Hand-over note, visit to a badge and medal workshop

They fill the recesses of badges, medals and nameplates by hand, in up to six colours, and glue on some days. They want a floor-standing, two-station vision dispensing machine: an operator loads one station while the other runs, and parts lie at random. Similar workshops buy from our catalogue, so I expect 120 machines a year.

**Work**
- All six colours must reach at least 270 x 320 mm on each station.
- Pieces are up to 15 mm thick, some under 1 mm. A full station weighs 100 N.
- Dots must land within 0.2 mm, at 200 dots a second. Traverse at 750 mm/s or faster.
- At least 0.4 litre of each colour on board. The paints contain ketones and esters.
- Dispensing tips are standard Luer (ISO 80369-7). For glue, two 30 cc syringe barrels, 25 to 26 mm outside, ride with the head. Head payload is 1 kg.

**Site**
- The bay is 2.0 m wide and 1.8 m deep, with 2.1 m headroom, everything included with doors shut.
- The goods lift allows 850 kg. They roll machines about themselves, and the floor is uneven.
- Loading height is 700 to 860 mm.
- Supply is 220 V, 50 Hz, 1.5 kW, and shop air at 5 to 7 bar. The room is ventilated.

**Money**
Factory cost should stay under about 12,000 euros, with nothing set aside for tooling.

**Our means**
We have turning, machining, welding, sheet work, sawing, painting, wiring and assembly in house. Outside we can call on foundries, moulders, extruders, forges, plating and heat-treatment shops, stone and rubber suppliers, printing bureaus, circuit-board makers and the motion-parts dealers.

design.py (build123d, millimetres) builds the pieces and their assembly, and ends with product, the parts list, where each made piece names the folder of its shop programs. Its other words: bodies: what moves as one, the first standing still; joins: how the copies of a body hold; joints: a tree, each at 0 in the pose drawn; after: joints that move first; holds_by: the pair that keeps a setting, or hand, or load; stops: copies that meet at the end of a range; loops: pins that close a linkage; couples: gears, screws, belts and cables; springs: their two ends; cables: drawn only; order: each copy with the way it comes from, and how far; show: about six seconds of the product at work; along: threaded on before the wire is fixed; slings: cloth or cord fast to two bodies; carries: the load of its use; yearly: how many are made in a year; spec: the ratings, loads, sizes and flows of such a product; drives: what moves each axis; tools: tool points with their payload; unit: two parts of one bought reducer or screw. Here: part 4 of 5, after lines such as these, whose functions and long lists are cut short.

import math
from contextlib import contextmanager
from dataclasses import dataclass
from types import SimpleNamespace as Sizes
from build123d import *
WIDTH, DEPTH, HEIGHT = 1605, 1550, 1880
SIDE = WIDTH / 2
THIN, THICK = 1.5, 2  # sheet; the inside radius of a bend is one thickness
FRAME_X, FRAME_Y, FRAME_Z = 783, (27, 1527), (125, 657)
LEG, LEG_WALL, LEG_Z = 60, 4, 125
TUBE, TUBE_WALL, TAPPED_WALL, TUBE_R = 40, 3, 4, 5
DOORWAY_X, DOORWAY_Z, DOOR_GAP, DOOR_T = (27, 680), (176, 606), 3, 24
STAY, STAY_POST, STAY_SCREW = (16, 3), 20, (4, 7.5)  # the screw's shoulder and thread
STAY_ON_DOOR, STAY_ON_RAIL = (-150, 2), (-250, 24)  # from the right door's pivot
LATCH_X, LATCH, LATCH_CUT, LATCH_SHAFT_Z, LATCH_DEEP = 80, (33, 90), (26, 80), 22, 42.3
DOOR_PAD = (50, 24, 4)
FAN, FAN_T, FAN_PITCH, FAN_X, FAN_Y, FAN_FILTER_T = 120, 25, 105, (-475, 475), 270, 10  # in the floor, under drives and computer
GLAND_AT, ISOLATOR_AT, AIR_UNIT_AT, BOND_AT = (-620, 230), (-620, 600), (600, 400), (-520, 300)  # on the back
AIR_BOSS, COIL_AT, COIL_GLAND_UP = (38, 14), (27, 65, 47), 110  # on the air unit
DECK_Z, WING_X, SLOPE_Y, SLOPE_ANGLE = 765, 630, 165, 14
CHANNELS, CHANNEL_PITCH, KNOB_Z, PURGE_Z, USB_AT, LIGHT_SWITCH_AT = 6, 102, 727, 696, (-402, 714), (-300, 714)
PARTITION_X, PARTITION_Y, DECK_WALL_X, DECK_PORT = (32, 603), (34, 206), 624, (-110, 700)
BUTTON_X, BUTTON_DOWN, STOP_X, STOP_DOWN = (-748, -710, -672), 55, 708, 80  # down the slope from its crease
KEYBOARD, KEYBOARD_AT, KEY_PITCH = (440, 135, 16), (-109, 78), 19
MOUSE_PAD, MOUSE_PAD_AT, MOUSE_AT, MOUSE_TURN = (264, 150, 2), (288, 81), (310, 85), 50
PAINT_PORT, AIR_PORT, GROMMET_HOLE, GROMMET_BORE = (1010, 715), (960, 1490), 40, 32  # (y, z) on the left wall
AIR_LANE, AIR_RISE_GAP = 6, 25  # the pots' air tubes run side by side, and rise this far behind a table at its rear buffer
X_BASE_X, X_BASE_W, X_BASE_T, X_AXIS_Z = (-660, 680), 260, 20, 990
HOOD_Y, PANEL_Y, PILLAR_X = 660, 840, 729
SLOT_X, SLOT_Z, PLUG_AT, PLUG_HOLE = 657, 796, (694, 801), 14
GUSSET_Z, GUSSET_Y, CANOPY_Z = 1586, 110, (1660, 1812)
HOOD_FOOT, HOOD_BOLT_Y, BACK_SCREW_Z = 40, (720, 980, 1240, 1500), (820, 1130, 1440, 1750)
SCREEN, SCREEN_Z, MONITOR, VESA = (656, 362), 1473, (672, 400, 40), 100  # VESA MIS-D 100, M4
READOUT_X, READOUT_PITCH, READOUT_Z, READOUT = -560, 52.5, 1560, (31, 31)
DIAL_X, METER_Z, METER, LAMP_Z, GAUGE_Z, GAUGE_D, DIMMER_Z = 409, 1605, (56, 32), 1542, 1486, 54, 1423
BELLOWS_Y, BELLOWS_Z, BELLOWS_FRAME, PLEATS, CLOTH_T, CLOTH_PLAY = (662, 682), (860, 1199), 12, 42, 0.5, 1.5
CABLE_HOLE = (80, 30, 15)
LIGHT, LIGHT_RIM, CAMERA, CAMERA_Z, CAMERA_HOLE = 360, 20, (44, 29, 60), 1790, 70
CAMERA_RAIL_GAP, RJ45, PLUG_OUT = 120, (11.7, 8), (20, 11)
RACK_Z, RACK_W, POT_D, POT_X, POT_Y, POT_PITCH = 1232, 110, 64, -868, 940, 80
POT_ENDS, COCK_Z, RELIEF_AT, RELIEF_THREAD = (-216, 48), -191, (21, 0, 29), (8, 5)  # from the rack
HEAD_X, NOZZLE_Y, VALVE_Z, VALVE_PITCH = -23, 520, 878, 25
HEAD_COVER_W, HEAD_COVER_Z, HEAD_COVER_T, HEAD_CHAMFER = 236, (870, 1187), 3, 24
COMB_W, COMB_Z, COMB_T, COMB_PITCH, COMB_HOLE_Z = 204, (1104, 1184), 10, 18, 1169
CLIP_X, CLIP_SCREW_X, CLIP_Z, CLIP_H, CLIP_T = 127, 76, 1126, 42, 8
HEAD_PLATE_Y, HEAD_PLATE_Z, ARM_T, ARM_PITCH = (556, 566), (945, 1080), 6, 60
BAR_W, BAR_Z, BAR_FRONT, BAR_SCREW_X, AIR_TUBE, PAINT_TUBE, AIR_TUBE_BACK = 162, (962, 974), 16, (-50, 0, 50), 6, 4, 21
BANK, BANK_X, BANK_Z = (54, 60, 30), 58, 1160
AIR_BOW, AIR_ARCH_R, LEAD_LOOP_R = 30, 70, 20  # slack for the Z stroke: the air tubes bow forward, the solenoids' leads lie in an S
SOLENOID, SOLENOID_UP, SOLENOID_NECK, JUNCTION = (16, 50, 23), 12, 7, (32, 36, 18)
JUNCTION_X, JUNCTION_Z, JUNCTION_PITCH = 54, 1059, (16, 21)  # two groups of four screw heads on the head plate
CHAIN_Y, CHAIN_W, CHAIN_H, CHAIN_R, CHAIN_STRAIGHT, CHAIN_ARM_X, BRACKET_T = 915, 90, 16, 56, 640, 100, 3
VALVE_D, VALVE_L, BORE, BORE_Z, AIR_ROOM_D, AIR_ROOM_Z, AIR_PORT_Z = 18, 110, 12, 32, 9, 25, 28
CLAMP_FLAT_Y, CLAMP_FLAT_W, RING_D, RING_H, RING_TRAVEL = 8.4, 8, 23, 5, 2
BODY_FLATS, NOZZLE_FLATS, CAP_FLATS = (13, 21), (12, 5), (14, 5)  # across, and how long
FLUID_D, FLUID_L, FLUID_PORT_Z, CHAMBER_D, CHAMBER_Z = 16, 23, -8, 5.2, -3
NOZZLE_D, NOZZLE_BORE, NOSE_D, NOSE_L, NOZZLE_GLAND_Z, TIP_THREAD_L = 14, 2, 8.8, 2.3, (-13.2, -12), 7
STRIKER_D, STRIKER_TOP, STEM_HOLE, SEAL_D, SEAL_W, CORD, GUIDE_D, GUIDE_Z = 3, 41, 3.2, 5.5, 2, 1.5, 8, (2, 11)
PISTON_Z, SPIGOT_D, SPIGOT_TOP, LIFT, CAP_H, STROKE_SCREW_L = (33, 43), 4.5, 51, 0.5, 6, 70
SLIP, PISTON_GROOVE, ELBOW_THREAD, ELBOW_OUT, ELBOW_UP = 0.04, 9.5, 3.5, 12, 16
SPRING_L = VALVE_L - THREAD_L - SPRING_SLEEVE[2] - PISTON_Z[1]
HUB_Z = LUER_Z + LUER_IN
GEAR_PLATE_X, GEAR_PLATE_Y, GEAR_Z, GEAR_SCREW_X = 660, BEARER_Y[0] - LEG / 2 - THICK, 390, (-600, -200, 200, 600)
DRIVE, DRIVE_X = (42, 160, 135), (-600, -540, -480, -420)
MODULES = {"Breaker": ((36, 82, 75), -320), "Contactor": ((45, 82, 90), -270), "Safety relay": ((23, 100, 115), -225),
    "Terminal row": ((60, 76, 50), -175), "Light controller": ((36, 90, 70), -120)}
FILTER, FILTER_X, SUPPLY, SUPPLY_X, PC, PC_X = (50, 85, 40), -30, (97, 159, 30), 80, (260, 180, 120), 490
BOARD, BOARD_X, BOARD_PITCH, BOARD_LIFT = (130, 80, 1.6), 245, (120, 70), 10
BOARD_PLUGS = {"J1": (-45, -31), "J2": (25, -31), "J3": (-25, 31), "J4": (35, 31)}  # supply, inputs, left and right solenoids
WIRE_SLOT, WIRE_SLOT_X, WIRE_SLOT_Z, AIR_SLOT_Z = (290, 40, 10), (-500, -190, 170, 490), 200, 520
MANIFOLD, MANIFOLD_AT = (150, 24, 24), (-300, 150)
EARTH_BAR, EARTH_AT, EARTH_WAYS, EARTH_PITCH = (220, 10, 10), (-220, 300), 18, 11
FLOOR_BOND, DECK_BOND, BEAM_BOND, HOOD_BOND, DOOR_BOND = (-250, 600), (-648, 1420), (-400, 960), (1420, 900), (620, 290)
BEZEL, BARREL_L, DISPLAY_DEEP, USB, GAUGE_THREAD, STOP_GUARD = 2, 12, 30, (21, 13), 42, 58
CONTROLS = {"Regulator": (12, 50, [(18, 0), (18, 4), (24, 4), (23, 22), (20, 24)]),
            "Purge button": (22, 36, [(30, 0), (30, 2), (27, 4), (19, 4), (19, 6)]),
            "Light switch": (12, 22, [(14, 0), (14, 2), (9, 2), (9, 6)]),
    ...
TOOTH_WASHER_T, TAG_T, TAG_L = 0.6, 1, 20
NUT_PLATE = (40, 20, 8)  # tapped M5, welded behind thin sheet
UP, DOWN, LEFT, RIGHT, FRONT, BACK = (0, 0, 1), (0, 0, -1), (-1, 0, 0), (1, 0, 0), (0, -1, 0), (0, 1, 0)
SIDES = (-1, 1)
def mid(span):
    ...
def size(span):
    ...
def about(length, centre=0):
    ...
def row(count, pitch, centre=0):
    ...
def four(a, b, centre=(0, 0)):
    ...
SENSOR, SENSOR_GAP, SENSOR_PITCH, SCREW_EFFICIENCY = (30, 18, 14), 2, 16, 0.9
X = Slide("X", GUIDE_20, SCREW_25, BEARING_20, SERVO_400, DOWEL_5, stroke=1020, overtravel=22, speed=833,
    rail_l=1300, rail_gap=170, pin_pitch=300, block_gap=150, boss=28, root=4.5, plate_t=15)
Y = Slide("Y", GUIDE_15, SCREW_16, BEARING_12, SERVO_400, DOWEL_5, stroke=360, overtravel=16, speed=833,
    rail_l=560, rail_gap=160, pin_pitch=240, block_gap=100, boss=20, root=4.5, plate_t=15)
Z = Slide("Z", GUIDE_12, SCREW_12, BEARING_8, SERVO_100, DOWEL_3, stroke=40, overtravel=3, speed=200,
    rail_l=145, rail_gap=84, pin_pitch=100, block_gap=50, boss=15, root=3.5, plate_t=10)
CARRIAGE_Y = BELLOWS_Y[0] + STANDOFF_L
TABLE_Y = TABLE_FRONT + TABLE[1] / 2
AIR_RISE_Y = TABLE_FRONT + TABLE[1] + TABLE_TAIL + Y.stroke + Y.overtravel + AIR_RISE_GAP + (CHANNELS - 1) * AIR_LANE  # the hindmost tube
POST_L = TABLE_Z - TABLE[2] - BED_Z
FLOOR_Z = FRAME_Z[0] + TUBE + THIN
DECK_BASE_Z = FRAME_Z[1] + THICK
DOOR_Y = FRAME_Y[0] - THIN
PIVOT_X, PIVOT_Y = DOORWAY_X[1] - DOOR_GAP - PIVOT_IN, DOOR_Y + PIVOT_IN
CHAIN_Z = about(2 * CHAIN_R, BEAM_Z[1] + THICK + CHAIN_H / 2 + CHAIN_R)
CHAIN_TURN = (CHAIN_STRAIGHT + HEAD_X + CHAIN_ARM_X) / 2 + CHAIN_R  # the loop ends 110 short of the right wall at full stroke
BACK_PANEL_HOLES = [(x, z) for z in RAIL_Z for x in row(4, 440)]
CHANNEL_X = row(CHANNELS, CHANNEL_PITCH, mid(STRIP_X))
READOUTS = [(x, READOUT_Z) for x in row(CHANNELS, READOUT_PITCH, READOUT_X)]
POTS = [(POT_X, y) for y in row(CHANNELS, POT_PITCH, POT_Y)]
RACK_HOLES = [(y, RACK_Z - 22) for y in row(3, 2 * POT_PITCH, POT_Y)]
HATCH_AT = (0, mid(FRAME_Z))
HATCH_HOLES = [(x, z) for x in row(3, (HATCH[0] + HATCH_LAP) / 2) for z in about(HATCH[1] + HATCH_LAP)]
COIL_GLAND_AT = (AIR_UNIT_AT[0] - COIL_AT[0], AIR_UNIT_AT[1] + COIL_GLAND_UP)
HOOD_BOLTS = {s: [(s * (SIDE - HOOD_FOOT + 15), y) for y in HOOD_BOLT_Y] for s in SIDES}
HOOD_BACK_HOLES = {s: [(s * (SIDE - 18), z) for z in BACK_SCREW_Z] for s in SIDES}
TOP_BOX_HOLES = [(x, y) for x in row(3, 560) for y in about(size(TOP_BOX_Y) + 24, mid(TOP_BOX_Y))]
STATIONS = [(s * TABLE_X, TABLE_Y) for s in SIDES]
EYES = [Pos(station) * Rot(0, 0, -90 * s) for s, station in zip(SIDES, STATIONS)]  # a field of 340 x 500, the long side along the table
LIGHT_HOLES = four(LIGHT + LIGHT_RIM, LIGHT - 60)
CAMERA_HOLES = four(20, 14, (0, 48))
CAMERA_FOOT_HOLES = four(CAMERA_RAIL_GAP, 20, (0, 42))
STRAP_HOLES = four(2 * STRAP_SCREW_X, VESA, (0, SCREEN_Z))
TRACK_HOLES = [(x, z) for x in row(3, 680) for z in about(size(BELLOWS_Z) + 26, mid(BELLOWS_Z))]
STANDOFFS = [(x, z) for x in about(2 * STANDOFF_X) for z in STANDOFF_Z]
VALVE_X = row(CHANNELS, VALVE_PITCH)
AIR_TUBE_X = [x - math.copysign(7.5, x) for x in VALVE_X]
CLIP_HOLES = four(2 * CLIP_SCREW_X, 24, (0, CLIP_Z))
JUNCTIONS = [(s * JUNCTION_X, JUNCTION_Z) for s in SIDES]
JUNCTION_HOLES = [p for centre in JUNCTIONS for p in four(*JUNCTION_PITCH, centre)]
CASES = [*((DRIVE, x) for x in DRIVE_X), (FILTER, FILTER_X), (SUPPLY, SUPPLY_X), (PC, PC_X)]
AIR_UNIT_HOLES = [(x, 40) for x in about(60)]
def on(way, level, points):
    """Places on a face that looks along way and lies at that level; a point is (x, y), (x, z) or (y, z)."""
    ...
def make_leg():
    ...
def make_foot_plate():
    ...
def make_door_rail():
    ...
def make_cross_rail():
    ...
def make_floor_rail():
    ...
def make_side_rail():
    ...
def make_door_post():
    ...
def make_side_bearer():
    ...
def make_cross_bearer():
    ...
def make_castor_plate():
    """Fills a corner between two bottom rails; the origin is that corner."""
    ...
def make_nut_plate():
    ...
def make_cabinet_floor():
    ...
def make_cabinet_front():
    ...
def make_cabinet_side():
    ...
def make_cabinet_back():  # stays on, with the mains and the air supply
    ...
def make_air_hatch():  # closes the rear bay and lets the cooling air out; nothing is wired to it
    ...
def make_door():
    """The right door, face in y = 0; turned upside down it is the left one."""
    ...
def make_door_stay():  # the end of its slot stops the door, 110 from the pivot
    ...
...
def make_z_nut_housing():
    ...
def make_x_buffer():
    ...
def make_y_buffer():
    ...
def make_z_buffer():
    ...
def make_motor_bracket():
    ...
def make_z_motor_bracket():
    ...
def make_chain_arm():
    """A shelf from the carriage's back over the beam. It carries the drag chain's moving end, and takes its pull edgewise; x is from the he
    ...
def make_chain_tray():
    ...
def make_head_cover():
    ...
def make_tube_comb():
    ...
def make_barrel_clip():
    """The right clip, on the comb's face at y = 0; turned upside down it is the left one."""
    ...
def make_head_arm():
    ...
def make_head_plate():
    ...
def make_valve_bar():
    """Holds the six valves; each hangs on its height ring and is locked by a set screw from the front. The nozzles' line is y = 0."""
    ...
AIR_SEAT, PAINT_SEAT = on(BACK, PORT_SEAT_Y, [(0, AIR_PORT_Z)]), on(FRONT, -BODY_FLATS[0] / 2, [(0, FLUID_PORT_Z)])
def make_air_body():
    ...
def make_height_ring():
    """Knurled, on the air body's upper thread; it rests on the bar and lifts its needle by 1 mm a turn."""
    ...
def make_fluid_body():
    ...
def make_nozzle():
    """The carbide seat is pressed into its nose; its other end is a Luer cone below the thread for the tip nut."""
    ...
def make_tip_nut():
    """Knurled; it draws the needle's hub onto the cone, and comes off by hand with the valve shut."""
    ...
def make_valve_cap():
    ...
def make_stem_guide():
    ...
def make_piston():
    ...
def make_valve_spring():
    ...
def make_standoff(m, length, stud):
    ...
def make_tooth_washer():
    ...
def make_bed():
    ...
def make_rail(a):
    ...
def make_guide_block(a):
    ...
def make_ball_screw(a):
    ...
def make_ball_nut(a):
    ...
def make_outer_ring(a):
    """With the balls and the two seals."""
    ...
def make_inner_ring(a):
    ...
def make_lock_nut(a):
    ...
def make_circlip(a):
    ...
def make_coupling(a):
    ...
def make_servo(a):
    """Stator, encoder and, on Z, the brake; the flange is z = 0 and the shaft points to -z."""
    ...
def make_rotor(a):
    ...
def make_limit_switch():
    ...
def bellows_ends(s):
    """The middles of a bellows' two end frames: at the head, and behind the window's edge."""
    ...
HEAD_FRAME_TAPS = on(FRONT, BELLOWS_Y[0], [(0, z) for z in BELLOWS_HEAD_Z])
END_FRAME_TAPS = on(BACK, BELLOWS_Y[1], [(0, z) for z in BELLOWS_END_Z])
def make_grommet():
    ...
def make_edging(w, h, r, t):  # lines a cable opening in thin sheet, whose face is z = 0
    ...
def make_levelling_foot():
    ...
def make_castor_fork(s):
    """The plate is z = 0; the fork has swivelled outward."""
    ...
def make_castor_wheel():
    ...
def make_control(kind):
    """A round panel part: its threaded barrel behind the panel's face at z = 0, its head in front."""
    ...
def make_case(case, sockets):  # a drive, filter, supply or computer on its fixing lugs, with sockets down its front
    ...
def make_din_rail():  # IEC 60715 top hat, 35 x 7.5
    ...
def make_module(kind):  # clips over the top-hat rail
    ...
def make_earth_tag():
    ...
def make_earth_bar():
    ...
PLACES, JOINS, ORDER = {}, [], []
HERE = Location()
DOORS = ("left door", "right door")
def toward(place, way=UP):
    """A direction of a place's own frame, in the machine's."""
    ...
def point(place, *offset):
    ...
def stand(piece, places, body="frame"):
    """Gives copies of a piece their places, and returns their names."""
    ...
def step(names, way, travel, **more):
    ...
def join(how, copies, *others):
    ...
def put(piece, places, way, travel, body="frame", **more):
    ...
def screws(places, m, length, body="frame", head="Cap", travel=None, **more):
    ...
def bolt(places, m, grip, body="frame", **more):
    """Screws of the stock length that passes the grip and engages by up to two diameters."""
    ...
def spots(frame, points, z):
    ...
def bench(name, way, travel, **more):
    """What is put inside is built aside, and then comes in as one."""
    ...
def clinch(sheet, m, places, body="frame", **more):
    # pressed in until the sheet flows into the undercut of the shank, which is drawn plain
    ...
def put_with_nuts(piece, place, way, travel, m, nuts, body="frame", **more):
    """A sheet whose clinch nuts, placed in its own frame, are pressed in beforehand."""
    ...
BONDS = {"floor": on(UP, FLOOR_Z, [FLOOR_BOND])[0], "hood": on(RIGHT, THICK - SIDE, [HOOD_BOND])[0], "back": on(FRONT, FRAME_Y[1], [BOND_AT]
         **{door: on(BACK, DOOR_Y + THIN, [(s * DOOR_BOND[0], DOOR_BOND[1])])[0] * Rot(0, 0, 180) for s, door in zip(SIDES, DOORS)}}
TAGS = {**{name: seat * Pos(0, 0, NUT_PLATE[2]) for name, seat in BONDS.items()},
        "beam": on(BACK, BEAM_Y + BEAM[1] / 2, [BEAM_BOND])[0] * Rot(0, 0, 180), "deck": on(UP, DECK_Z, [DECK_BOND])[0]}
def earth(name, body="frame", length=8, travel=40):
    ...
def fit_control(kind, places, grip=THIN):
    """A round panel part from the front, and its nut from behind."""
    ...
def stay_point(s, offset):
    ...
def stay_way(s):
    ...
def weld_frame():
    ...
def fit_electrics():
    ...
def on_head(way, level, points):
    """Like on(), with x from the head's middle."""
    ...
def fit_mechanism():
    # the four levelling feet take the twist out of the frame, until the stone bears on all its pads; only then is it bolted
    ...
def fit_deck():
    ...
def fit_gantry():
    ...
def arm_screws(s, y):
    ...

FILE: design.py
def fit_hood():
    def panel(points):
        return on(FRONT, PANEL_Y, points)

    with bench("hood", FRONT, DEPTH, path=[[0, 0, 2], [0, -DEPTH / 3, 0], [HOOD_FOOT, 0, 0], [0, 0, 700]]):
        face = put("Hood face", [HERE], UP, 20)
        sides = []
        for s, name in zip(SIDES, ("Left upright", "Right upright")):
            sides += join("weld", put_with_nuts(name, HERE, (s, 0, 0), 60, 4, on(FRONT, HOOD_BACK - THICK, HOOD_BACK_HOLES[s])), *face)
        cheeks = join("weld", put("Pillar cheek", [Pos(s * (PILLAR_X + THIN / 2), 0) for s in SIDES], UP, 500), *face)
        wall = join("weld", put("Instrument panel", [HERE], BACK, 250), *face, *cheeks)
        nuts = [p for station in STATIONS for p in spots(Pos(station), LIGHT_HOLES, THIN)]
        soffit = join("weld", put_with_nuts("Soffit", Pos(0, 0, CANOPY_Z[0]), UP, 200, 3, nuts), *wall, *sides, *cheeks)
        fascia = join("weld", put("Fascia", [Pos(0, 0, CANOPY_Z[0])], FRONT, 150), *soffit, *sides)
        join("weld", put("Camera rail", [Pos(0, y, ROOF_Z - TUBE / 2) for y in about(CAMERA_RAIL_GAP, TABLE_Y)], UP, 60), *sides)
        join("weld", put_with_nuts("Canopy roof", Pos(0, 0, ROOF_Z), UP, 30, 3, on(DOWN, 0, TOP_BOX_HOLES)), *fascia, *wall, *sides)
        join("weld", put("Rear roof", [HERE], UP, 60), *wall, *sides)
        join("weld", put("Nut plate", [p * Rot(0, 0, 90) for p in on(BACK, PANEL_Y + THIN, STRAP_HOLES)], BACK, 800), *wall)
        join("weld", put("Nut plate", on(BACK, FACE_BACK, TRACK_HOLES), BACK, 900), *face)
        join("weld", put("Nut plate", [*on(RIGHT, THICK - SIDE, RACK_HOLES), BONDS["hood"]], RIGHT, 100, path=[[100, 0, 0], [0, 900, 0]]), sides[0])
        for s, name in zip(SIDES, ("Left bellows", "Right bellows")):
            head, end = [Pos(x, 0) for x in bellows_ends(s)]
            cloth, *frames = step(stand(name, [HERE], "carriage") + stand("Bellows head frame", [head], "carriage") + stand("Bellows end frame",
                [end]), BACK, 900)
            join("glue", [cloth], *frames)
        put("Bellows track", [Pos(0, 0, mid(BELLOWS_Z)) * Rot(0, turn, 0) for turn in (0, 180)], BACK, 900)
        screws(on(BACK, FACE_BACK + NUT_PLATE[2] + THIN, TRACK_HOLES), 5, 8, head="Button", travel=900)
        screws([Pos(bellows_ends(s)[1], THIN) * p for s in SIDES for p in END_FRAME_TAPS], 4, 8, head="Button", travel=900)
    for s in SIDES:
        screws(on(UP, DECK_Z + THICK, HOOD_BOLTS[s]), 5, 12, path=[[0, 0, 40], [-60 * s, 0, 0], [0, DEPTH - HOOD_Y, 0]])

    earth("hood")
    join("snap", put("Oval grommet", on(BACK, PANEL_Y + THIN, [(0, mid(CANOPY_Z))]), BACK, 800), *wall)
    join("snap", put("Hole plug", on(FRONT, HOOD_Y, [(s * PLUG_AT[0], PLUG_AT[1]) for s in SIDES]), FRONT, 20), *face)
    for place in panel(READOUTS):
        readout, window = step(stand("Pressure readout", [place]) + stand("Readout window", [place]), FRONT, 40)
        join("glue", [window], readout)  # comes fitted in its unit
        join("snap", [readout], *wall)
    join("snap", put("Meter", panel([(DIAL_X, METER_Z)]), FRONT, 40), *wall)
    for kind, z in (("Air gauge", GAUGE_Z), ("Power lamp", LAMP_Z), ("Dimmer", DIMMER_Z)):
        fit_control(kind, panel([(DIAL_X, z)]))
    behind = PANEL_Y + THIN
    with bench("monitor", BACK, 100):
        screen = on(FRONT, behind, [(0, SCREEN_Z)])
        case, glass = step(stand("Monitor", screen) + stand("Screen", screen), FRONT, 20)
        join("glue", [glass], case)  # comes fitted in its unit
        put("Monitor strap", [Pos(0, behind, SCREEN_Z)], BACK, 60)
        screws(on(BACK, behind + MONITOR[2] + THICK, four(VESA, VESA, (0, SCREEN_Z))), 4, 8, head="Button")
    screws(on(BACK, behind + NUT_PLATE[2] + THICK, STRAP_HOLES), 5, 8, head="Button")

    for k, (station, axis) in enumerate(zip(STATIONS, EYES)):
        put("Panel light", [Pos(*station, CANOPY_Z[0])], DOWN, 40)
        screws([Pos(station) * p for p in on(DOWN, CANOPY_Z[0] - 2, LIGHT_HOLES)], 3, 6, head="Button")
        eye = axis * Pos(0, 0, CAMERA_Z)
        with bench(f"camera {k + 1}", UP, 100):
            camera = put("Camera", [eye], UP, 20)
            join("snap", put("Camera plug", [eye * Pos(0, 0, CAMERA[2])], UP, 20), *camera)
            put("Lens", [eye], DOWN, 20)
            put("Camera bracket", [axis * Pos(0, 0, CANOPY_Z[1])], toward(axis, BACK), 20)
            screws([eye * p for p in on(BACK, CAMERA[1] / 2 + BRACKET_T, CAMERA_HOLES)], 3, 8)
        screws(spots(axis, CAMERA_FOOT_HOLES, CANOPY_Z[1] + BRACKET_T), 4, 10)
    put("Top box", [HERE], UP, 80)
    screws(on(UP, CANOPY_Z[1] + THIN, TOP_BOX_HOLES), 3, 6, head="Button")

    for port, sheet in ((PAINT_PORT, "Left skirt-1"), (AIR_PORT, "Left upright-1")):
        join("snap", put("Grommet", on(LEFT, -SIDE, [port]), LEFT, 20), sheet)
    rack = put("Pot rack", [HERE], LEFT, 30)
    screws(on(LEFT, -SIDE - BRACKET_T, RACK_HOLES), 5, 12)
    for place in on(UP, RACK_Z, POTS):
        pot, cock = step(stand("Paint pot", [place]) + stand("Pot cock", [place * on(FRONT, 0, [(0, COCK_Z)])[0]]), UP, 240)
        join("press", [cock], pot)
        join("rests", [pot], *rack)
        put("Relief valve", [place * Pos(RELIEF_AT)], UP, 40)


VALVES = [Pos(HEAD_X + x, NOZZLE_Y, VALVE_Z) for x in VALVE_X]
AIR_BODIES = ["Bright air body-1", *(f"Air body-{k}" for k in range(1, CHANNELS))]


def build_valve(k, valve):
    striker = f"striker {k}"
    with bench(f"valve {k}", DOWN, 60):
        put("Air body" if k > 1 else "Bright air body", [valve], UP, 20, "head")
        put("Stem seal", [valve * Pos(0, 0, GUIDE_Z[1] + SEAL_W / 2)], DOWN, 20, "head")
        with bench(f"fluid end {k}", DOWN, 20):
            put("Fluid body", [valve], UP, 20, "head")
            put("Stem seal", [valve * Pos(0, 0, GUIDE_Z[0] - SEAL_W / 2)], UP, 20, "head")
            put("Stem guide", [valve], UP, 20, "head")
            with bench(f"nozzle {k}", DOWN, 20):
                nozzle = put("Nozzle", [valve], DOWN, 20, "head")
                join("press", put("Valve seat", [valve], UP, 20, "head"), *nozzle)
                put("Nozzle seal", [valve * Pos(0, 0, mid(NOZZLE_GLAND_Z))], UP, 20, "head")
        with bench(striker, UP, 140):
            piston = put("Piston", [valve], UP, 20, striker)
            join("press", put("Striker", [valve], DOWN, 20, striker), *piston)
            put("Piston seal", [valve * Pos(0, 0, mid(PISTON_Z))], UP, 20, striker)
        put("Valve spring", [valve * Pos(0, 0, PISTON_Z[1])], UP, 80, "head")
        put("Spring sleeve", [valve * Pos(0, 0, PISTON_Z[1] + SPRING_L)], UP, 80, "head")
        put("Valve cap", [valve], UP, 20, "head")
        put("Nut M4", [valve * Pos(0, 0, VALVE_L + CAP_H)], UP, 20, "head")
        put("Stroke screw", [valve * Pos(0, 0, SPIGOT_TOP + LIFT + STROKE_SCREW_L)], UP, 80, "head")
        put("Solenoid", [valve * AIR_SEAT[0] * Rot(0, 0, 180)], BACK, 15, "head")
        put("Paint elbow", [valve * PAINT_SEAT[0]], FRONT, 15, "head")
    put("Height ring" if k > 1 else "Bright height ring", [valve], UP, 40, "head")


def fit_head():
    cover_y = BELLOWS_Y[0] - HEAD_COVER_T
    comb_y = cover_y - COMB_T
    put("Head cover", [Pos(HEAD_X, BELLOWS_Y[0])], FRONT, 130, "carriage")
    bolt(on_head(FRONT, cover_y, STANDOFFS[::2]), 5, HEAD_COVER_T, "carriage")
    screws([Pos(bellows_ends(s)[0], 0) * p * Pos(0, 0, HEAD_COVER_T) for s in SIDES for p in HEAD_FRAME_TAPS], 4, 10, "carriage")
    put("Tube comb", [Pos(HEAD_X, comb_y)], FRONT, 30, "carriage")
    bolt(on_head(FRONT, comb_y + 6, STANDOFFS[1::2]), 5, HEAD_COVER_T + COMB_T - 6, "carriage")
    join("snap", put("Comb grommet", on_head(FRONT, comb_y, [(x, COMB_HOLE_Z) for x in row(CHANNELS, COMB_PITCH)]), FRONT, 20, "carriage"), "Tube comb-1")
    put("Barrel clip", [Pos(HEAD_X, comb_y, CLIP_Z) * Rot(0, turn, 0) for turn in (0, 180)], FRONT, 30, "carriage")
    bolt(on_head(FRONT, comb_y - CLIP_T, CLIP_HOLES), 4, CLIP_T, "carriage")
    with bench("valve row", FRONT, 40):
        put("Head plate", [Pos(HEAD_X, HEAD_PLATE_Y[0])], UP, 20, "head")
        put("Valve bar", [Pos(HEAD_X, NOZZLE_Y, BAR_Z[0])], FRONT, 20, "head")
        bolt(on_head(BACK, HEAD_PLATE_Y[1] - 5, [(x, mid(BAR_Z)) for x in BAR_SCREW_X]), 4, size(HEAD_PLATE_Y) - 5, "head")
        join("snap", put("Bar grommet", on_head(UP, BAR_Z[1], [(x, NOZZLE_Y + AIR_TUBE_BACK) for x in AIR_TUBE_X]), UP, 100, "head"), "Valve bar-1")
        put("Valve junction", on_head(BACK, HEAD_PLATE_Y[1], JUNCTIONS), BACK, 30, "head")
        bolt(on_head(FRONT, HEAD_PLATE_Y[0], JUNCTION_HOLES), 4, size(HEAD_PLATE_Y), "head")
        for k, valve in enumerate(VALVES, 1):
            build_valve(k, valve)
        clamps = on_head(FRONT, NOZZLE_Y - CLAMP_FLAT_Y, [(x, mid(BAR_Z)) for x in VALVE_X])
        step(stand("Set screw M5", clamps, "head") + stand("Set screw tip", clamps, "head"), FRONT, 20)
        put("Needle", [valve * Pos(0, 0, HUB_Z) for valve in VALVES], DOWN, 20, "head")
        put("Tip nut", VALVES, DOWN, 40, "head")
    for s in SIDES:
        arm_screws(s, mid(HEAD_PLATE_Y))


def close_cabinet():
    for k, (s, body) in enumerate(zip(SIDES, DOORS), 1):
        inset, pivot = TUBE + NUT_PLATE[2], [(s * PIVOT_X, PIVOT_Y)]
        lower, upper = on(UP, FRAME_Z[0] + inset, pivot), on(DOWN, FRAME_Z[1] - inset, pivot)
        seat = on(FRONT, DOOR_Y, [(s * LATCH_X, mid(DOORWAY_Z))])[0]

        def from_behind(x):  # past the mounting plate's end
            return [[0, 80, 0], [s * (GEAR_PLATE_X + 40 - x), 0, 0], [0, DEPTH / 2, 0], [-s * LEG, 0, 0], [0, DEPTH / 2, 0]]

        put("Pivot spacer", lower, UP, 30, path=[[0, 0, 30], [0, -80, 0]])
        join("glue", put("Door pad", on(FRONT, DOOR_Y + DOOR_T + DOOR_PAD[2], [(s * LATCH_X, DOORWAY_Z[0] + 13)]), FRONT, 80), f"Door stop-{k}")
        with bench(body, FRONT, 60):
            door = put("Door", [Pos(s * mid(DOORWAY_X), DOOR_Y, mid(DOORWAY_Z)) * Rot(0, 90 - 90 * s, 0)], FRONT, 60, body)
            join("weld", put("Nut plate", [BONDS[body]], BACK, 40, body), *door)
            pin = Pos(*stay_point(s, STAY_ON_DOOR))
            join("weld", put("Nut plate", [pin], BACK, 40, body), *door)
            earth(body, body)
            put("Door stay", [pin * Plane((0, 0, 0.1 - STAY_SCREW[0]), x_dir=stay_way(s), z_dir=UP).location], DOWN, 20, f"{body} stay")
            put("Stay screw", [pin * Rot(180, 0, 0)], DOWN, 20, body)
        put("Door pivot", lower, UP, 200, path=[[0, 0, 200], *from_behind(PIVOT_X)])
        put("Door pivot", upper, DOWN, 200, path=[[0, 0, -200], *from_behind(PIVOT_X)])
        post = stay_point(s, STAY_ON_RAIL)
        put("Stay screw", [Pos(*post) * Rot(180, 0, 0)], DOWN, 200, path=[[0, 0, -200], *from_behind(abs(post[0]))])
        latch, _ = step(stand("Latch", [seat], body) + stand("Latch barrel", [seat * Pos(0, LATCH_SHAFT_Z)], f"{body} latch"), FRONT, 60)
        join("snap", [latch], *door)
        put("Latch tongue", [seat * Pos(0, LATCH_SHAFT_Z, -LATCH_DEEP - 3) * Rot(0, 0, 90 + 90 * s)], BACK, 80, f"{body} latch", path=from_behind(LATCH_X / 2))
        screws([seat * on(DOWN, -LATCH_DEEP - 3, [(0, LATCH_SHAFT_Z)])[0]], 5, 10, f"{body} latch", path=from_behind(LATCH_X))

    inside, outside = FRAME_Y[1], FRAME_Y[1] + THIN
    hatch_holes = [(HATCH_AT[0] + x, HATCH_AT[1] + z) for x, z in HATCH_HOLES]
    with bench("cabinet back", BACK, 100):
        back = put("Cabinet back", [Pos(0, inside)], UP, 20)
        clinch(back, 4, on(FRONT, inside, hatch_holes))
        join("weld", put("Nut plate", [BONDS["back"]], FRONT, 20), *back)
        earth("back")
        put("Air unit", [on(BACK, outside, [AIR_UNIT_AT])[0] * Rot(0, 0, 180)], BACK, 30)
        screws(on(FRONT, inside, [(AIR_UNIT_AT[0] + x, AIR_UNIT_AT[1] + z) for x, z in AIR_UNIT_HOLES]), 4, 8, head="Button")
        fit_control("Isolator", on(BACK, outside, [ISOLATOR_AT]))
        put("Cable gland", on(BACK, outside, [GLAND_AT, COIL_GLAND_AT]), BACK, 20)
        put("Panel nut M20", on(FRONT, inside, [GLAND_AT, COIL_GLAND_AT]), FRONT, 20)
    screws(on(BACK, outside, BACK_PANEL_HOLES), 4, 8, head="Button")
    put("Air hatch", on(BACK, outside, [HATCH_AT]), BACK, 20)
    screws(on(BACK, outside + THIN, hatch_holes), 4, 6, head="Button")
    put("Hood back", [HERE], BACK, 50)
    screws(on(BACK, DEPTH, HOOD_BACK_HOLES[-1] + HOOD_BACK_HOLES[1]), 4, 8, head="Button")

    join("rests", put("Keyboard", [Pos(*KEYBOARD_AT, DECK_Z)], UP, 40), "Apron-1")
    pad = join("rests", put("Mouse pad", [Pos(*MOUSE_PAD_AT, DECK_Z)], UP, 40), "Apron-1")
    join("rests", put("Mouse", [Pos(*MOUSE_AT, DECK_Z + MOUSE_PAD[2]) * Rot(0, 0, MOUSE_TURN)], UP, 40), *pad)


for stage in (weld_frame, fit_electrics, fit_mechanism, fit_deck, fit_gantry, fit_hood, fit_head, close_cabinet):
    stage()


# ---------------------------------------------------------------- cables and tubes
# Plugs, and the ties that hold each run to the frame, are not drawn
CABLES = []
POWER, SIGNAL, MOTOR, EARTH, AIR, CLEAR_TUBE = "black rubber", "grey rubber", "#e07818 rubber", "#7ab428 rubber", "#1e90e0 plastic", "#ece8e6 plastic"
RISERS = iter(range(1100, 1500, 9))  # each cable has its own lane behind the bed
DROPS = iter(range(235, 340, 9))  # and in front of the mounting plate
PC_PORTS = iter(range(PC_X - 120, PC_X + 120, 13))


def lay(d, finish, *stops):
    """A run through corner points, bent to 3.5 diameters; a body's name among them carries the points that follow it."""
    body, corners = "frame", []
    for stop in stops:
        if isinstance(stop, str):
            body = stop
        else:
            corners.append((body, Vector(stop[:3]), stop[3] if len(stop) > 3 else 3.5 * d))
    ways = [(b[1] - a[1]).normalized() for a, b in zip(corners, corners[1:])]
    through = [(*corners[0][:2], ways[0])]
    for (body, corner, r), before, after in zip(corners[1:], ways, ways[1:]):
        setback = r * math.tan(math.radians(before.get_angle(after)) / 2)
        through += [(body, corner - before * setback, before), (body, corner + after * setback, after)] if setback > 0.5 else [(body, corner, after)]
    through.append((*corners[-1][:2], ways[-1]))
    CABLES.append({"d": d, "finish": finish, "through": [[body, [round(c, 2) for c in spot], [round(c, 4) for c in way]] for body, spot, way in through]})


def under(case, x):
    return x, GEAR_PLATE_Y - case[2] / 2 - 5, GEAR_Z - case[1] / 2


def over(case, x):
    return x, GEAR_PLATE_Y - case[2] / 2 - 5, GEAR_Z + case[1] / 2


def module(name, offset=0, end=under):
    case, x = MODULES[name]
    return end(case, x + offset)


def pc_port():
    return under(PC, next(PC_PORTS))


def rise(terminal, x, z):
    """From a terminal on the mounting plate through its slot, along the floor, and up behind the bed to the height z."""
    (x0, y0, _), y, high = terminal, next(RISERS), WIRE_SLOT_Z + 70
    across = [(x0, y, high), (x, y, high)] if abs(x - x0) > 60 else [(x0, y, high), (x, y, high + 110)]
    return [terminal, (x0, y0, WIRE_SLOT_Z), (x0, y, WIRE_SLOT_Z), *across, (x, y, z)]


def reach(terminal, x, z):
    """From a terminal on the mounting plate round the bed's front corner into the deck, at the height z."""
    (x0, y0, _), y, low = terminal, next(DROPS), WIRE_SLOT_Z + 40
    return [terminal, (x0, y0, low), *[(x0, y, low)] * (abs(y - y0) > 36), (x, y, low), (x, y, z)]


def link(d, finish, a, b, z):
    """A loop between two terminals that look the same way, up or down."""
    lay(d, finish, a, (*a[:2], z), (*b[:2], z), b)


def chain(lane):
    """From behind the beam through the drag chain to the carriage, in one of its lanes."""
    y, turn = row(13, 6.5, CHAIN_Y)[lane], CHAIN_TURN
    return [(chain_entry(lane), y, CHAIN_Z[0]), (turn, y, CHAIN_Z[0], CHAIN_R - 1), (turn, y, CHAIN_Z[1], CHAIN_R - 1), "carriage",
        (HEAD_X + CHAIN_ARM_X + 5, y, CHAIN_Z[1])]


def chain_entry(lane):
    return -160 + 10 * lane


def off_chain(lane, x, *points):
    """Forward over the carriage at x from the head's middle, and on through points that are measured from there too."""
    return [(HEAD_X + x, row(13, 6.5, CHAIN_Y)[lane], CHAIN_Z[1]), *[(HEAD_X + p[0], *p[1:]) for p in points]]


def earth_way(k):
    return row(EARTH_WAYS, EARTH_PITCH, EARTH_AT[0])[k], GEAR_PLATE_Y - EARTH_BAR[2] / 2, EARTH_AT[1] - EARTH_BAR[1] / 2


def wire_earth():
    def tag(name):
        return [point(TAGS[name], 0, -TAG_L - lead, 3) for lead in (40, 0)]

    for k, name in ((2, "hood"), (3, "beam"), (4, "deck")):
        (x, _, z), _ = tag(name)
        run = rise(earth_way(k), max(x, -560), z)
        lay(3, EARTH, *run, *[(x, run[-1][1], z)] * (x < -560), *tag(name))
    x, y, _ = earth_way(5)
    lay(3, EARTH, earth_way(5), (x, y, WIRE_SLOT_Z - 10), (x, y + 60, WIRE_SLOT_Z - 10), *tag("floor"))
    link(3, EARTH, earth_way(6), tag("back")[1], WIRE_SLOT_Z - 10)
    for k, s, door in zip((0, 7), SIDES, DOORS):  # with a slack loop at the hinge
        (x, y, _), z, hinge = earth_way(k), FLOOR_Z + 12, s * DOOR_BOND[0]
        lay(3, EARTH, earth_way(k), (x, y, z), (x, 200, z), (hinge, 200, z), (hinge, 150, z + 150, 20), (hinge, 100, z + 40, 20), door, *tag(door))
    for k, (case, x) in enumerate(CASES):  # the earth terminals of the four drives, the filter, the supply and the computer
        link(3, EARTH, earth_way(8 + k), (x - 15, GEAR_PLATE_Y - 14, GEAR_Z - case[1] / 2), 272 - 4 * k)
    link(3, EARTH, earth_way(15), module("Terminal row", 15), 275)
    for k, frame in enumerate(Y_FRAMES, 16):  # the stone insulates the Y slides, so their motors have a bond besides their cables' earth core
        x, y, z = point(frame, Y.flange + Y.servo.length, 0, Y.height)
        lay(3, EARTH, *rise(earth_way(k), x, z), (x, y, z))


def wire_supply():
    wall, (gx, gz), (ix, iz) = FRAME_Y[1], GLAND_AT, ISOLATOR_AT
    switch_y = wall + THIN - CONTROLS["Isolator"][1]
    lay(9.5, POWER, (gx, wall + 70, 5), (gx, wall + 70, gz), (gx, wall - 46, gz, 30), (ix, wall - 46, iz - 10))
    lay(8, POWER, *rise(module("Breaker"), ix, iz), (ix, switch_y, iz))
    lay(3, EARTH, *rise(earth_way(1), ix + 7, iz), (ix + 7, switch_y, iz))
    link(6, POWER, module("Breaker", end=over), over(FILTER, FILTER_X), 505)
    link(6, POWER, under(FILTER, FILTER_X - 15), module("Contactor"), 275)
    link(5, POWER, under(FILTER, FILTER_X + 15), under(SUPPLY, SUPPLY_X - 40), 280)
    link(6, POWER, under(FILTER, FILTER_X), pc_port(), 262)
    for k, x in enumerate(DRIVE_X):
        link(5, POWER, module("Contactor", 15 - 10 * k, over), over(DRIVE, x), 514 - 7 * k)
        face, pc_face, y = GEAR_PLATE_Y - DRIVE[2] - 8, GEAR_PLATE_Y - PC[2] - 8, 150 + 8 * k
        z = row(4, DRIVE[1] / 4 - 4, GEAR_Z)[k]
        lay(6, SIGNAL, (x + 9, face, z), (x + 9, y, z), (PC_X + 118, y, z + 12), (PC_X + 118, pc_face, z + 12))
    link(4, POWER, under(SUPPLY, SUPPLY_X - 25), module("Terminal row", 25), 290)
    link(3, POWER, module("Terminal row", -20, over), module("Safety relay", 6, over), 465)
    link(3, POWER, module("Terminal row", 20, over), module("Light controller", 0, over), 465)
    plug_y = GEAR_PLATE_Y - BOARD_LIFT - BOARD[2]
    for (x, z), d, terminal in ((BOARD_PLUGS["J1"], 4, module("Safety relay", 9)), (BOARD_PLUGS["J2"], 5, pc_port())):
        lay(d, SIGNAL, terminal, (*terminal[:2], 278), (BOARD_X + x, 320, 278), (BOARD_X + x, 320, GEAR_Z + z), (BOARD_X + x, plug_y, GEAR_Z + z))
    for k, (s, x) in enumerate(zip(SIDES, FAN_X)):
        terminal, side, y, z = module("Terminal row", -25 + 8 * k), x - s * FAN / 2, FAN_Y + 45, FLOOR_Z + FAN_T / 2
        lay(3, POWER, terminal, (*terminal[:2], z + 50), (side - 30 * s, y, z + 50), (side - 30 * s, y, z), (side, y, z))


def wire_stop():
    """The safety relay's outputs, and what reports back to it."""
    def stop_socket(x):
        return x, GEAR_PLATE_Y - DRIVE[2] + 15, GEAR_Z + DRIVE[1] / 2

    link(5, SIGNAL, module("Safety relay", 1, over), stop_socket(DRIVE_X[-1] + 14), 495)  # quick stop and both torque-off channels
    for a, b in zip(DRIVE_X, DRIVE_X[1:]):
        link(5, SIGNAL, stop_socket(b - 11), stop_socket(a + 11), 495)
    link(3, SIGNAL, module("Safety relay", -9), pc_port(), 255)  # the motion card's stop input
    link(3, POWER, module("Safety relay", -9, over), over(DRIVE, DRIVE_X[3] + 12), 485)  # for the Z brake
    link(3, POWER, module("Safety relay", -6, over), module("Contactor", 21, over), 460)
    link(3, SIGNAL, module("Safety relay", -3, over), module("Contactor", -20, over), 472)  # its mirror contact, in the reset loop
    (x, z), y = COIL_GLAND_AT, FRAME_Y[1] + THIN + COIL_AT[2]
    lay(6, POWER, *rise(module("Safety relay", 5), x, z), (x, y, z), (x, y, AIR_UNIT_AT[1] + COIL_AT[1]))  # the dump valve


def wire_axes():
    for frame, drive in zip(Y_FRAMES, DRIVE_X):
        for d, finish, offset in ((7, MOTOR, -12), (5, SIGNAL, 12)):
            x, y, z = point(frame, Y.flange + Y.servo.length, -offset, Y.height)
            lay(d, finish, *rise(under(DRIVE, drive + offset), x, z), (x, y, z))
        for k, (u, v) in enumerate(Y.sensors):
            x, y, z = point(frame, u, v + SENSOR[1] / 2, 4)
            lay(3, SIGNAL, *rise(pc_port(), x - 24 + 6 * k, z), (x - 24 + 6 * k, y, z), (x, y, z))
    for d, finish, offset, back, lane in ((7, MOTOR, -12, 18, 580), (5, SIGNAL, 12, 6, 610)):
        x, y, z = point(X_FRAME, X.flange + X.servo.length - back, 2 - X.servo.flange / 2, X.height)
        run = rise(under(DRIVE, DRIVE_X[2] + offset), lane, z - 50)
        lay(d, finish, *run, (x, run[-1][1], z - 50), (x, y, z - 50), (x, y, z))
    for s, (u, v) in zip(SIDES, X.sensors):
        x, y, z = point(X_FRAME, u + s * SENSOR[0] / 2, v, SENSOR[2] / 2)
        run = rise(pc_port(), s * 620, z)
        lay(3, SIGNAL, *run, (s * 700, run[-1][1], z), (s * 700, y, z), (x, y, z))

    top, bank_top = CHAIN_Z[1], BANK_Z + BANK[1] / 2
    for lane, d, finish, x in ((5, 6, MOTOR, 5), (6, 5, SIGNAL, -5)):
        feed = rise(under(DRIVE, DRIVE_X[3] - 2 * x), chain_entry(lane), CHAIN_Z[0])
        lay(d, finish, *feed, *chain(lane), *off_chain(lane, x, (x, CARRIAGE_Y - 4.5, top)))
    (u, v), y = Z.sensors[1], CARRIAGE_Y - SENSOR[2] / 2
    lay(3, SIGNAL, "carriage", *[(HEAD_X - v, y, X_AXIS_Z + s * (u - SENSOR[0] / 2)) for s in SIDES])  # the lower switch shares the upper one's lead
    lay(3, SIGNAL, *rise(pc_port(), chain_entry(12), CHAIN_Z[0]), *chain(12),
        *off_chain(12, -106, (-106, y, top), (-106, y, X_AXIS_Z + u), (-v - SENSOR[1] / 2, y, X_AXIS_Z + u)))
    for s, air_lane, lead_lane, plug in ((1, 0, 1, "J4"), (-1, 11, 10, "J3")):
        x, z = BOARD_X + BOARD_PLUGS[plug][0], GEAR_Z + BOARD_PLUGS[plug][1]
        feed = [(x, GEAR_PLATE_Y - BOARD_LIFT - BOARD[2], z), *rise((x, 305, z), chain_entry(lead_lane), CHAIN_Z[0])]
        beside, comb, y, z = s * 24, s * (COMB_PITCH / 2 - 4.3), HEAD_PLATE_Y[1] + JUNCTION[2] / 2, COMB_HOLE_Z + 1.5
        drop = s * 3  # between the two middle air tubes
        forward = off_chain(lead_lane, beside, (beside, CARRIAGE_Y - 26, top), (beside, CARRIAGE_Y - 45, z), (comb, BELLOWS_Y[0] + 10, z),
            (drop, y, z, 2 * LEAD_LOOP_R))
        inlet = (HEAD_X + s * JUNCTION_X, y, JUNCTION_Z + JUNCTION[1] / 2)
        loop = [(x, y, inlet[2] + LEAD_LOOP_R + 5, LEAD_LOOP_R) for x in (HEAD_X + drop, inlet[0])]
        lay(4, POWER, *feed, *chain(lead_lane), *forward, "head", *loop, inlet)
        lay(6, AIR, *air_main(chain_entry(air_lane), CHAIN_Z[0], 10 * s), *chain(air_lane),
            *off_chain(air_lane, 54 * s, (54 * s, CARRIAGE_Y - 6, top), (54 * s, CARRIAGE_Y - 6, bank_top)))
    turn = CHAIN_TURN
    for y in about(CHAIN_W + CHAIN_H, CHAIN_Y):
        lay(CHAIN_H, POWER, (0, y, CHAIN_Z[0]), (turn, y, CHAIN_Z[0], CHAIN_R - 1), (turn, y, CHAIN_Z[1], CHAIN_R - 1), "carriage",
            (HEAD_X + CHAIN_ARM_X, y, CHAIN_Z[1]))


def air_outlet(across, up):
    """From a port in the air unit's boss into the cabinet."""
    x, z = AIR_UNIT_AT[0] + across, AIR_UNIT_AT[1] + up
    return [(x, FRAME_Y[1] + THIN - AIR_BOSS[1], z), (x, FRAME_Y[1] - 46, z)]


def air_main(x, z, port):
    """From the air unit along the cabinet's back, and up into the hood."""
    outlet = air_outlet(-8, port)
    _, y, level = outlet[-1]
    return [*outlet, (x, y, level), (x, y, z)]


def wire_controls():
    def tail(kind):
        return THICK + CONTROLS[kind][1]

    stop = SLOPE * Pos(STOP_X, -STOP_DOWN, 2 - CONTROLS["Stop button"][1])
    lay(5, SIGNAL, *reach(module("Safety relay", -5), STOP_X, point(stop, 0, 0, -25)[2]), point(stop, 0, 0, -25), point(stop))
    for x, terminal in zip(BUTTON_X, (pc_port(), pc_port(), module("Safety relay", 1))):  # start left, start right, reset
        button = SLOPE * Pos(x, -BUTTON_DOWN, -CONTROLS["Start button"][1])
        z = point(button, 0, 0, -16)[2]
        lay(3, SIGNAL, *reach(terminal, x + 35, z), point(button, 0, 0, -16), point(button))
    y = tail("Purge button")
    lay(4, SIGNAL, *reach(pc_port(), -650, PURGE_Z), (-650, y + 26, PURGE_Z), (CHANNEL_X[0] - 6, y + 26, PURGE_Z), (CHANNEL_X[0] - 6, y, PURGE_Z))
    for a, b in zip(CHANNEL_X, CHANNEL_X[1:]):
        lay(4, SIGNAL, (a + 6, y, PURGE_Z), (a + 6, y + 26, PURGE_Z), (b - 6, y + 26, PURGE_Z), (b - 6, y, PURGE_Z))
    for terminal, lane, (x, z), y in ((pc_port(), -643, USB_AT, THICK + 24), (module("Light controller", -14), -658, LIGHT_SWITCH_AT, tail("Light switch"))):
        lay(4, SIGNAL, *reach(terminal, lane, z), (lane, -lane - 490, z), (x, -lane - 490, z), (x, y, z))

    back = PANEL_Y + THIN + MONITOR[2]
    for x, d, finish, terminal in ((150, 6, POWER, under(SUPPLY, SUPPLY_X - 33)), (190, 6, SIGNAL, pc_port())):
        lay(d, finish, *rise(terminal, x, SCREEN_Z - 100), (x, back, SCREEN_Z - 100))
    for z, deep, terminal in ((METER_Z, DISPLAY_DEEP, module("Terminal row", -9)), (LAMP_Z, CONTROLS["Power lamp"][1], module("Terminal row", -1)),
        (DIMMER_Z, CONTROLS["Dimmer"][1], module("Light controller", -5))):
        lay(3, SIGNAL, *rise(terminal, DIAL_X, z), (DIAL_X, PANEL_Y + deep, z))
    lay(4, AIR, *air_main(DIAL_X + 8, GAUGE_Z, 0), (DIAL_X + 8, PANEL_Y + CONTROLS["Air gauge"][1], GAUGE_Z))
    y, z = PANEL_Y + DISPLAY_DEEP, READOUT_Z + 10
    lay(3, POWER, *rise(module("Terminal row", 8), READOUTS[-1][0] + 8, z), (READOUTS[-1][0] + 8, y, z))
    for (a, _), (b, _) in zip(READOUTS, READOUTS[1:]):
        lay(3, POWER, (a + 8, y, z), (a + 8, y + 20, z), (b - 8, y + 20, z), (b - 8, y, z))
    z, top = mid(CANOPY_Z), CAMERA_Z + CAMERA[2] + PLUG_OUT[1]
    for s, (x, y) in zip(SIDES, STATIONS):
        lay(5, SIGNAL, *rise(pc_port(), 8 * s, z), (8 * s, y, z), (x - 38 * s, y, z), (x - 38 * s, y, top), (x - PLUG_OUT[0] * s, y, top))
        lay(4, POWER, *rise(module("Light controller", 9 + 4 * s), 24 * s, z), (24 * s, y + 150, z), (x, y + 150, z), (x, y + 150, CANOPY_Z[0] + 18))

def pipe_channels():
    (mx, my), level = MANIFOLD_AT, DECK_BASE_Z + MANIFOLD[2] / 2
    y, z, x, (px, pz) = FRAME_Y[1] - 46, AIR_UNIT_AT[1], GEAR_PLATE_X + 30, DECK_PORT
    inlet = (AIR_UNIT_AT[0] + 50, FRAME_Y[1] + THIN + 34, z)
    lay(8, AIR, (x + 10, inlet[1], 4), (x + 10, inlet[1], z), inlet)  # shop air
    lay(8, AIR, *air_outlet(9, 0), (x, y, z), (x, y, pz), (x, 244, pz), (px, 244, pz), (px, my, pz), (mx + 100, my, level),
        (mx + MANIFOLD[0] / 2, my, level))
    for k, (knob, (readout, _), (_, pot_y), valve, comb) in enumerate(zip(CHANNEL_X, READOUTS, POTS, VALVES, row(CHANNELS, COMB_PITCH))):
        dy, dz = 9 * math.cos(k * math.pi / 3 + 3), 9 * math.sin(k * math.pi / 3 + 3)  # its place in a grommet
        lane, tail, readout_y, sway = AIR_LANE * k, THICK + CONTROLS["Regulator"][1], PANEL_Y + DISPLAY_DEEP, 14 * (k % 3)

        # air: manifold, regulator, readout, pot
        port = row(CHANNELS, 20, mx)[k]
        lay(4, AIR, (port, my - MANIFOLD[1] / 2, level), (port, my - 35, level), (knob, tail - 5, level), (knob, tail - 5, KNOB_Z - 5))
        lay(4, AIR, (knob, tail, KNOB_Z), (knob, 80 + lane, KNOB_Z), (knob, 80 + lane, level + 8), (lane - 790, 80 + lane, level + 8),
            (lane - 790, AIR_RISE_Y - lane, level + 8), (-340 - lane, AIR_RISE_Y - lane, level + 8),
            (-340 - lane, AIR_RISE_Y - lane, READOUT_Z), (readout, AIR_RISE_Y - lane, READOUT_Z), (readout, readout_y, READOUT_Z))
        y, z = AIR_PORT[0] + dy, AIR_PORT[1] + dz
        lay(4, CLEAR_TUBE, (readout, readout_y, READOUT_Z - 9), (readout, y, READOUT_Z - 9), (readout, y, z), (-SIDE - 20, y, z),
            (POT_X - 85 + sway, (2 * y + pot_y) / 3, z + 50 - sway, 45),
            (POT_X - 125 + 2 * sway, (y + 2 * pot_y) / 3, z - 100, 35), (POT_X - 8, pot_y, RACK_Z + 115, 30), (POT_X, pot_y, RACK_Z + POT_ENDS[1]))

        # paint: pot, drag chain, comb, fluid body
        y, z, track = PAINT_PORT[0] + dy, PAINT_PORT[1] + dz, (9, 8, 7, 4, 3, 2)[k]
        beside = math.copysign(24 + abs(comb) / 2, comb)
        inlet = point(valve, 0, -BODY_FLATS[0] / 2 - ELBOW_OUT, FLUID_PORT_Z + ELBOW_UP)
        lay(4, CLEAR_TUBE, (POT_X, pot_y, RACK_Z + POT_ENDS[0]), (POT_X - 4, pot_y, RACK_Z - 290, 200),
            (POT_X - 125 + sway / 2, (2 * y + pot_y) / 3, z - 25 + sway, 45), (-SIDE - 25, y, z),
            (-500, y, z), (-500, y, CHAIN_Z[0]), (chain_entry(track), y, CHAIN_Z[0]), *chain(track),
            *off_chain(track, beside, (beside, CARRIAGE_Y - 26, CHAIN_Z[1]), (beside, CARRIAGE_Y - 45, COMB_HOLE_Z + 3),
                (comb, BELLOWS_Y[0] + 10, COMB_HOLE_Z + 3), (comb, inlet[1] + 40, COMB_HOLE_Z + 3, 80)),
            "head", (inlet[0] - 11, inlet[1] - 8, BAR_Z[1] + 60, 100), (inlet[0] - 11, inlet[1] - 3, inlet[2] + 50), (*inlet[:2], inlet[2] + 12), inlet)

        # air: block on the carriage, comb, solenoid
        outlet, passage = HEAD_X + comb + math.copysign(BANK_X - 1.5 * COMB_PITCH, comb), HEAD_X + AIR_TUBE_X[k]
        inlet, z = point(valve, 0, AIR_TUBE_BACK, AIR_PORT_Z + SOLENOID_UP), COMB_HOLE_Z - 3
        lay(AIR_TUBE, AIR, "carriage", (outlet, CARRIAGE_Y - BANK[2], z), (outlet, CARRIAGE_Y - BANK[2] - 12, z), (HEAD_X + comb, BELLOWS_Y[0] + 12, z),
            (HEAD_X + comb, inlet[1] - AIR_BOW, z, AIR_ARCH_R), "head", (passage, inlet[1], BAR_Z[1] + 50), (passage, inlet[1], BAR_Z[0] - 8),
                (*inlet[:2], inlet[2] + 8), inlet)

        # the solenoid's lead, under the head plate to its junction
        x, y, z = point(valve, 0, AIR_TUBE_BACK + 9, AIR_PORT_Z + SOLENOID_UP)
        socket = (HEAD_X + row(3, 10, JUNCTIONS[k // 3][0])[k % 3], HEAD_PLATE_Y[1] + JUNCTION[2] / 2)
        lay(3, POWER, "head", (x, y, z), (x, y, z + 15), (*socket, z + 15), (*socket, JUNCTION_Z - JUNCTION[1] / 2))


for stage in (wire_supply, wire_stop, wire_earth, wire_axes, wire_controls, pipe_channels):
    stage()


def copies(piece, shape):
    return [place * shape for place in PLACES[piece]]


if __name__ == "__main__":
    assembly = Compound(children=[
        *copies("Leg", make_leg()),  # Leg
        *copies("Foot plate", make_foot_plate()),  # Foot plate
        *copies("Door rail", make_door_rail()),  # Door rail
        *copies("Cross rail", make_cross_rail()),  # Cross rail
        *copies("Side rail", make_side_rail()),  # Side rail
        *copies("Floor rail", make_floor_rail()),  # Floor rail
        *copies("Castor plate", make_castor_plate()),  # Castor plate
        *copies("Cabinet floor", make_cabinet_floor()),  # Cabinet floor
        *copies("Door stop", make_door_stop()),  # Door stop
        *copies("Nut plate", make_nut_plate()),  # Nut plate
        *copies("Side bearer", make_side_bearer()),  # Side bearer
        *copies("Cross bearer", make_cross_bearer()),  # Cross bearer
        *copies("Door post", make_door_post()),  # Door post
        *copies("Stay post", make_stay_post()),  # Stay post
        *copies("Cabinet front", make_cabinet_front()),  # Cabinet front
        *copies("Cabinet side", make_cabinet_side()),  # Cabinet side
        *copies("Deck base", make_deck_base()),  # Deck base
        *copies("Left skirt", make_left_skirt()),  # Left skirt
        *copies("Right skirt", make_right_skirt()),  # Right skirt
        *copies("Rear skirt", make_rear_skirt()),  # Rear skirt
        *copies("Front skirt", make_front_skirt()),  # Front skirt
        *copies("Partition", make_partition()),  # Partition
        *copies("Deck wall", make_deck_wall()),  # Deck wall
        *copies("Mounting plate", make_mounting_plate()),  # Mounting plate
        *copies("Valve board", make_valve_board()),  # Valve board
        *copies("Bed pad", make_bed_pad()),  # Bed pad
        *copies("Y nut housing", make_y_nut_housing()),  # Y nut housing
        *copies("Y fixed block", make_y_fixed_block()),  # Y fixed block
        *copies("Y buffer", make_y_buffer()),  # Y buffer
        *copies("Y tail block", make_y_tail_block()),  # Y tail block
        *copies("Y bearing cap", make_y_bearing_cap()),  # Y bearing cap
        *copies("Motor bracket", make_motor_bracket()),  # Motor bracket
        *copies("Y riser", make_y_riser()),  # Y riser
        *copies("Saddle", make_saddle()),  # Saddle
        *copies("Cover stand", make_cover_stand()),  # Cover stand
        *copies("Way cover", make_way_cover()),  # Way cover
        *copies("Table cheek", make_table_cheek()),  # Table cheek
        *copies("Beam", make_beam()),  # Beam
        *copies("Beam pad", make_beam_pad()),  # Beam pad
        *copies("Column", make_column()),  # Column
        *copies("Column foot", make_column_foot()),  # Column foot
        *copies("Chain tray", make_chain_tray()),  # Chain tray
        *copies("Control strip", make_control_strip()),  # Control strip
        *copies("Drawer", make_drawer()),  # Drawer
        *copies("Apron", make_apron()),  # Apron
        *copies("Left wing", make_left_wing()),  # Left wing
        *copies("Right wing", make_right_wing()),  # Right wing
        *copies("Left worktop", make_left_worktop()),  # Left worktop
        *copies("Middle worktop", make_middle_worktop()),  # Middle worktop
        *copies("Right worktop", make_right_worktop()),  # Right worktop
        *copies("Table", make_table()),  # Table
        *copies("X base", make_x_base()),  # X base
        *copies("X nut housing", make_x_nut_housing()),  # X nut housing
        *copies("X fixed block", make_x_fixed_block()),  # X fixed block
        *copies("X buffer", make_x_buffer()),  # X buffer
        *copies("X tail block", make_x_tail_block()),  # X tail block
        *copies("X bearing cap", make_x_bearing_cap()),  # X bearing cap
        *copies("X riser", make_x_riser()),  # X riser
        *copies("Carriage", make_carriage()),  # Carriage
        *copies("Chain arm", make_chain_arm()),  # Chain arm
        *copies("Z nut housing", make_z_nut_housing()),  # Z nut housing
        *copies("Z fixed block", make_z_fixed_block()),  # Z fixed block
        *copies("Z buffer", make_z_buffer()),  # Z buffer
        *copies("Z tail block", make_z_tail_block()),  # Z tail block
        *copies("Z bearing cap", make_z_bearing_cap()),  # Z bearing cap
        *copies("Z motor bracket", make_z_motor_bracket()),  # Z motor bracket
        *copies("Z riser", make_z_riser()),  # Z riser
        *copies("Z plate", make_z_plate()),  # Z plate
        *copies("Head arm", make_head_arm()),  # Head arm
        *copies("Hood face", make_hood_face()),  # Hood face
        *copies("Left upright", make_left_upright()),  # Left upright
        *copies("Right upright", make_right_upright()),  # Right upright
        *copies("Pillar cheek", make_pillar_cheek()),  # Pillar cheek
        *copies("Instrument panel", make_instrument_panel()),  # Instrument panel
        *copies("Soffit", make_soffit()),  # Soffit
        *copies("Fascia", make_fascia()),  # Fascia
        *copies("Camera rail", make_camera_rail()),  # Camera rail
        *copies("Canopy roof", make_canopy_roof()),  # Canopy roof
        *copies("Rear roof", make_rear_roof()),  # Rear roof
        *copies("Bellows track", make_bellows_track()),  # Bellows track
        *copies("Monitor strap", make_monitor_strap()),  # Monitor strap
        *copies("Camera bracket", make_camera_bracket()),  # Camera bracket
        *copies("Top box", make_top_box()),  # Top box
        *copies("Pot rack", make_pot_rack()),  # Pot rack
        *copies("Head cover", make_head_cover()),  # Head cover
        *copies("Tube comb", make_tube_comb()),  # Tube comb
        *copies("Barrel clip", make_barrel_clip()),  # Barrel clip
        *copies("Head plate", make_head_plate()),  # Head plate
        *copies("Valve bar", make_valve_bar()),  # Valve bar
        *copies("Bright air body", make_air_body()),  # Bright air body
        *copies("Fluid body", make_fluid_body()),  # Fluid body
        *copies("Stem guide", make_stem_guide()),  # Stem guide
        *copies("Nozzle", make_nozzle()),  # Nozzle
        *copies("Piston", make_piston()),  # Piston
        *copies("Valve spring", make_valve_spring()),  # Valve spring
        *copies("Valve cap", make_valve_cap()),  # Valve cap
        *copies("Air body", make_air_body()),  # Air body
        *copies("Height ring", make_height_ring()),  # Height ring
        *copies("Bright height ring", make_height_ring()),  # Bright height ring
        *copies("Tip nut", make_tip_nut()),  # Tip nut
        *copies("Door", make_door()),  # Door
        *copies("Door stay", make_door_stay()),  # Door stay
        *copies("Cabinet back", make_cabinet_back()),  # Cabinet back
        *copies("Air hatch", make_air_hatch()),  # Air hatch
        *copies("Hood back", make_hood_back()),  # Hood back
        *copies("Grommet", make_grommet()),  # Grommet
        *copies("Tooth washer", make_tooth_washer()),  # Tooth washer
        *copies("Earth tag", make_earth_tag()),  # Earth tag
        *copies("Left castor fork", make_castor_fork(-1)),  # Left castor fork
        *copies("Castor wheel", make_castor_wheel()),  # Castor wheel
        *copies("Right castor fork", make_castor_fork(1)),  # Right castor fork
        *copies("Levelling foot", make_levelling_foot()),  # Levelling foot
        *copies("Slot grommet", make_edging(*WIRE_SLOT, THICK)),  # Slot grommet
        *copies("Servo drive", make_case(DRIVE, 4)),  # Servo drive
        *copies("Z servo drive", make_case(DRIVE, 4)),  # Z servo drive
        *copies("Mains filter", make_case(FILTER, 2)),  # Mains filter
        *copies("Power supply", make_case(SUPPLY, 2)),  # Power supply
        *copies("Computer", make_case(PC, 5)),  # Computer
        *copies("Top hat rail", make_din_rail()),  # Top hat rail
        *copies("Earth bar", make_earth_bar()),  # Earth bar
        *copies("Breaker", make_module("Breaker")),  # Breaker
        *copies("Contactor", make_module("Contactor")),  # Contactor
        *copies("Safety relay", make_module("Safety relay")),  # Safety relay
        *copies("Terminal row", make_module("Terminal row")),  # Terminal row
        *copies("Light controller", make_module("Light controller")),  # Light controller
        *copies("Board standoff", make_standoff(3, BOARD_LIFT, 6)),  # Board standoff
        *copies("Bed", make_bed()),  # Bed
        *copies("Y rail", make_rail(Y)),  # Y rail
        *copies("Y guide block", make_guide_block(Y)),  # Y guide block
        *copies("Limit switch", make_limit_switch()),  # Limit switch
        *copies("Y ball screw", make_ball_screw(Y)),  # Y ball screw
        *copies("Y ball nut", make_ball_nut(Y)),  # Y ball nut
        *copies("Y fixed bearing", make_outer_ring(Y)),  # Y fixed bearing
        *copies("Y fixed bearing ring", make_inner_ring(Y)),  # Y fixed bearing ring
        *copies("Y tail bearing", make_outer_ring(Y)),  # Y tail bearing
        *copies("Y tail bearing ring", make_inner_ring(Y)),  # Y tail bearing ring
        *copies("Y lock nut", make_lock_nut(Y)),  # Y lock nut
        *copies("Y circlip", make_circlip(Y)),  # Y circlip
        *copies("Y coupling", make_coupling(Y)),  # Y coupling
        *copies("Servo", make_servo(X)),  # Servo
        *copies("Servo rotor", make_rotor(X)),  # Servo rotor
        *copies("Oval grommet", make_edging(*CABLE_HOLE, THIN)),  # Oval grommet
        *copies("Worktop post", make_standoff(5, POST_L, 8)),  # Worktop post
        *copies("Purge button", make_control("Purge button")),  # Purge button
        *copies("Regulator", make_control("Regulator")),  # Regulator
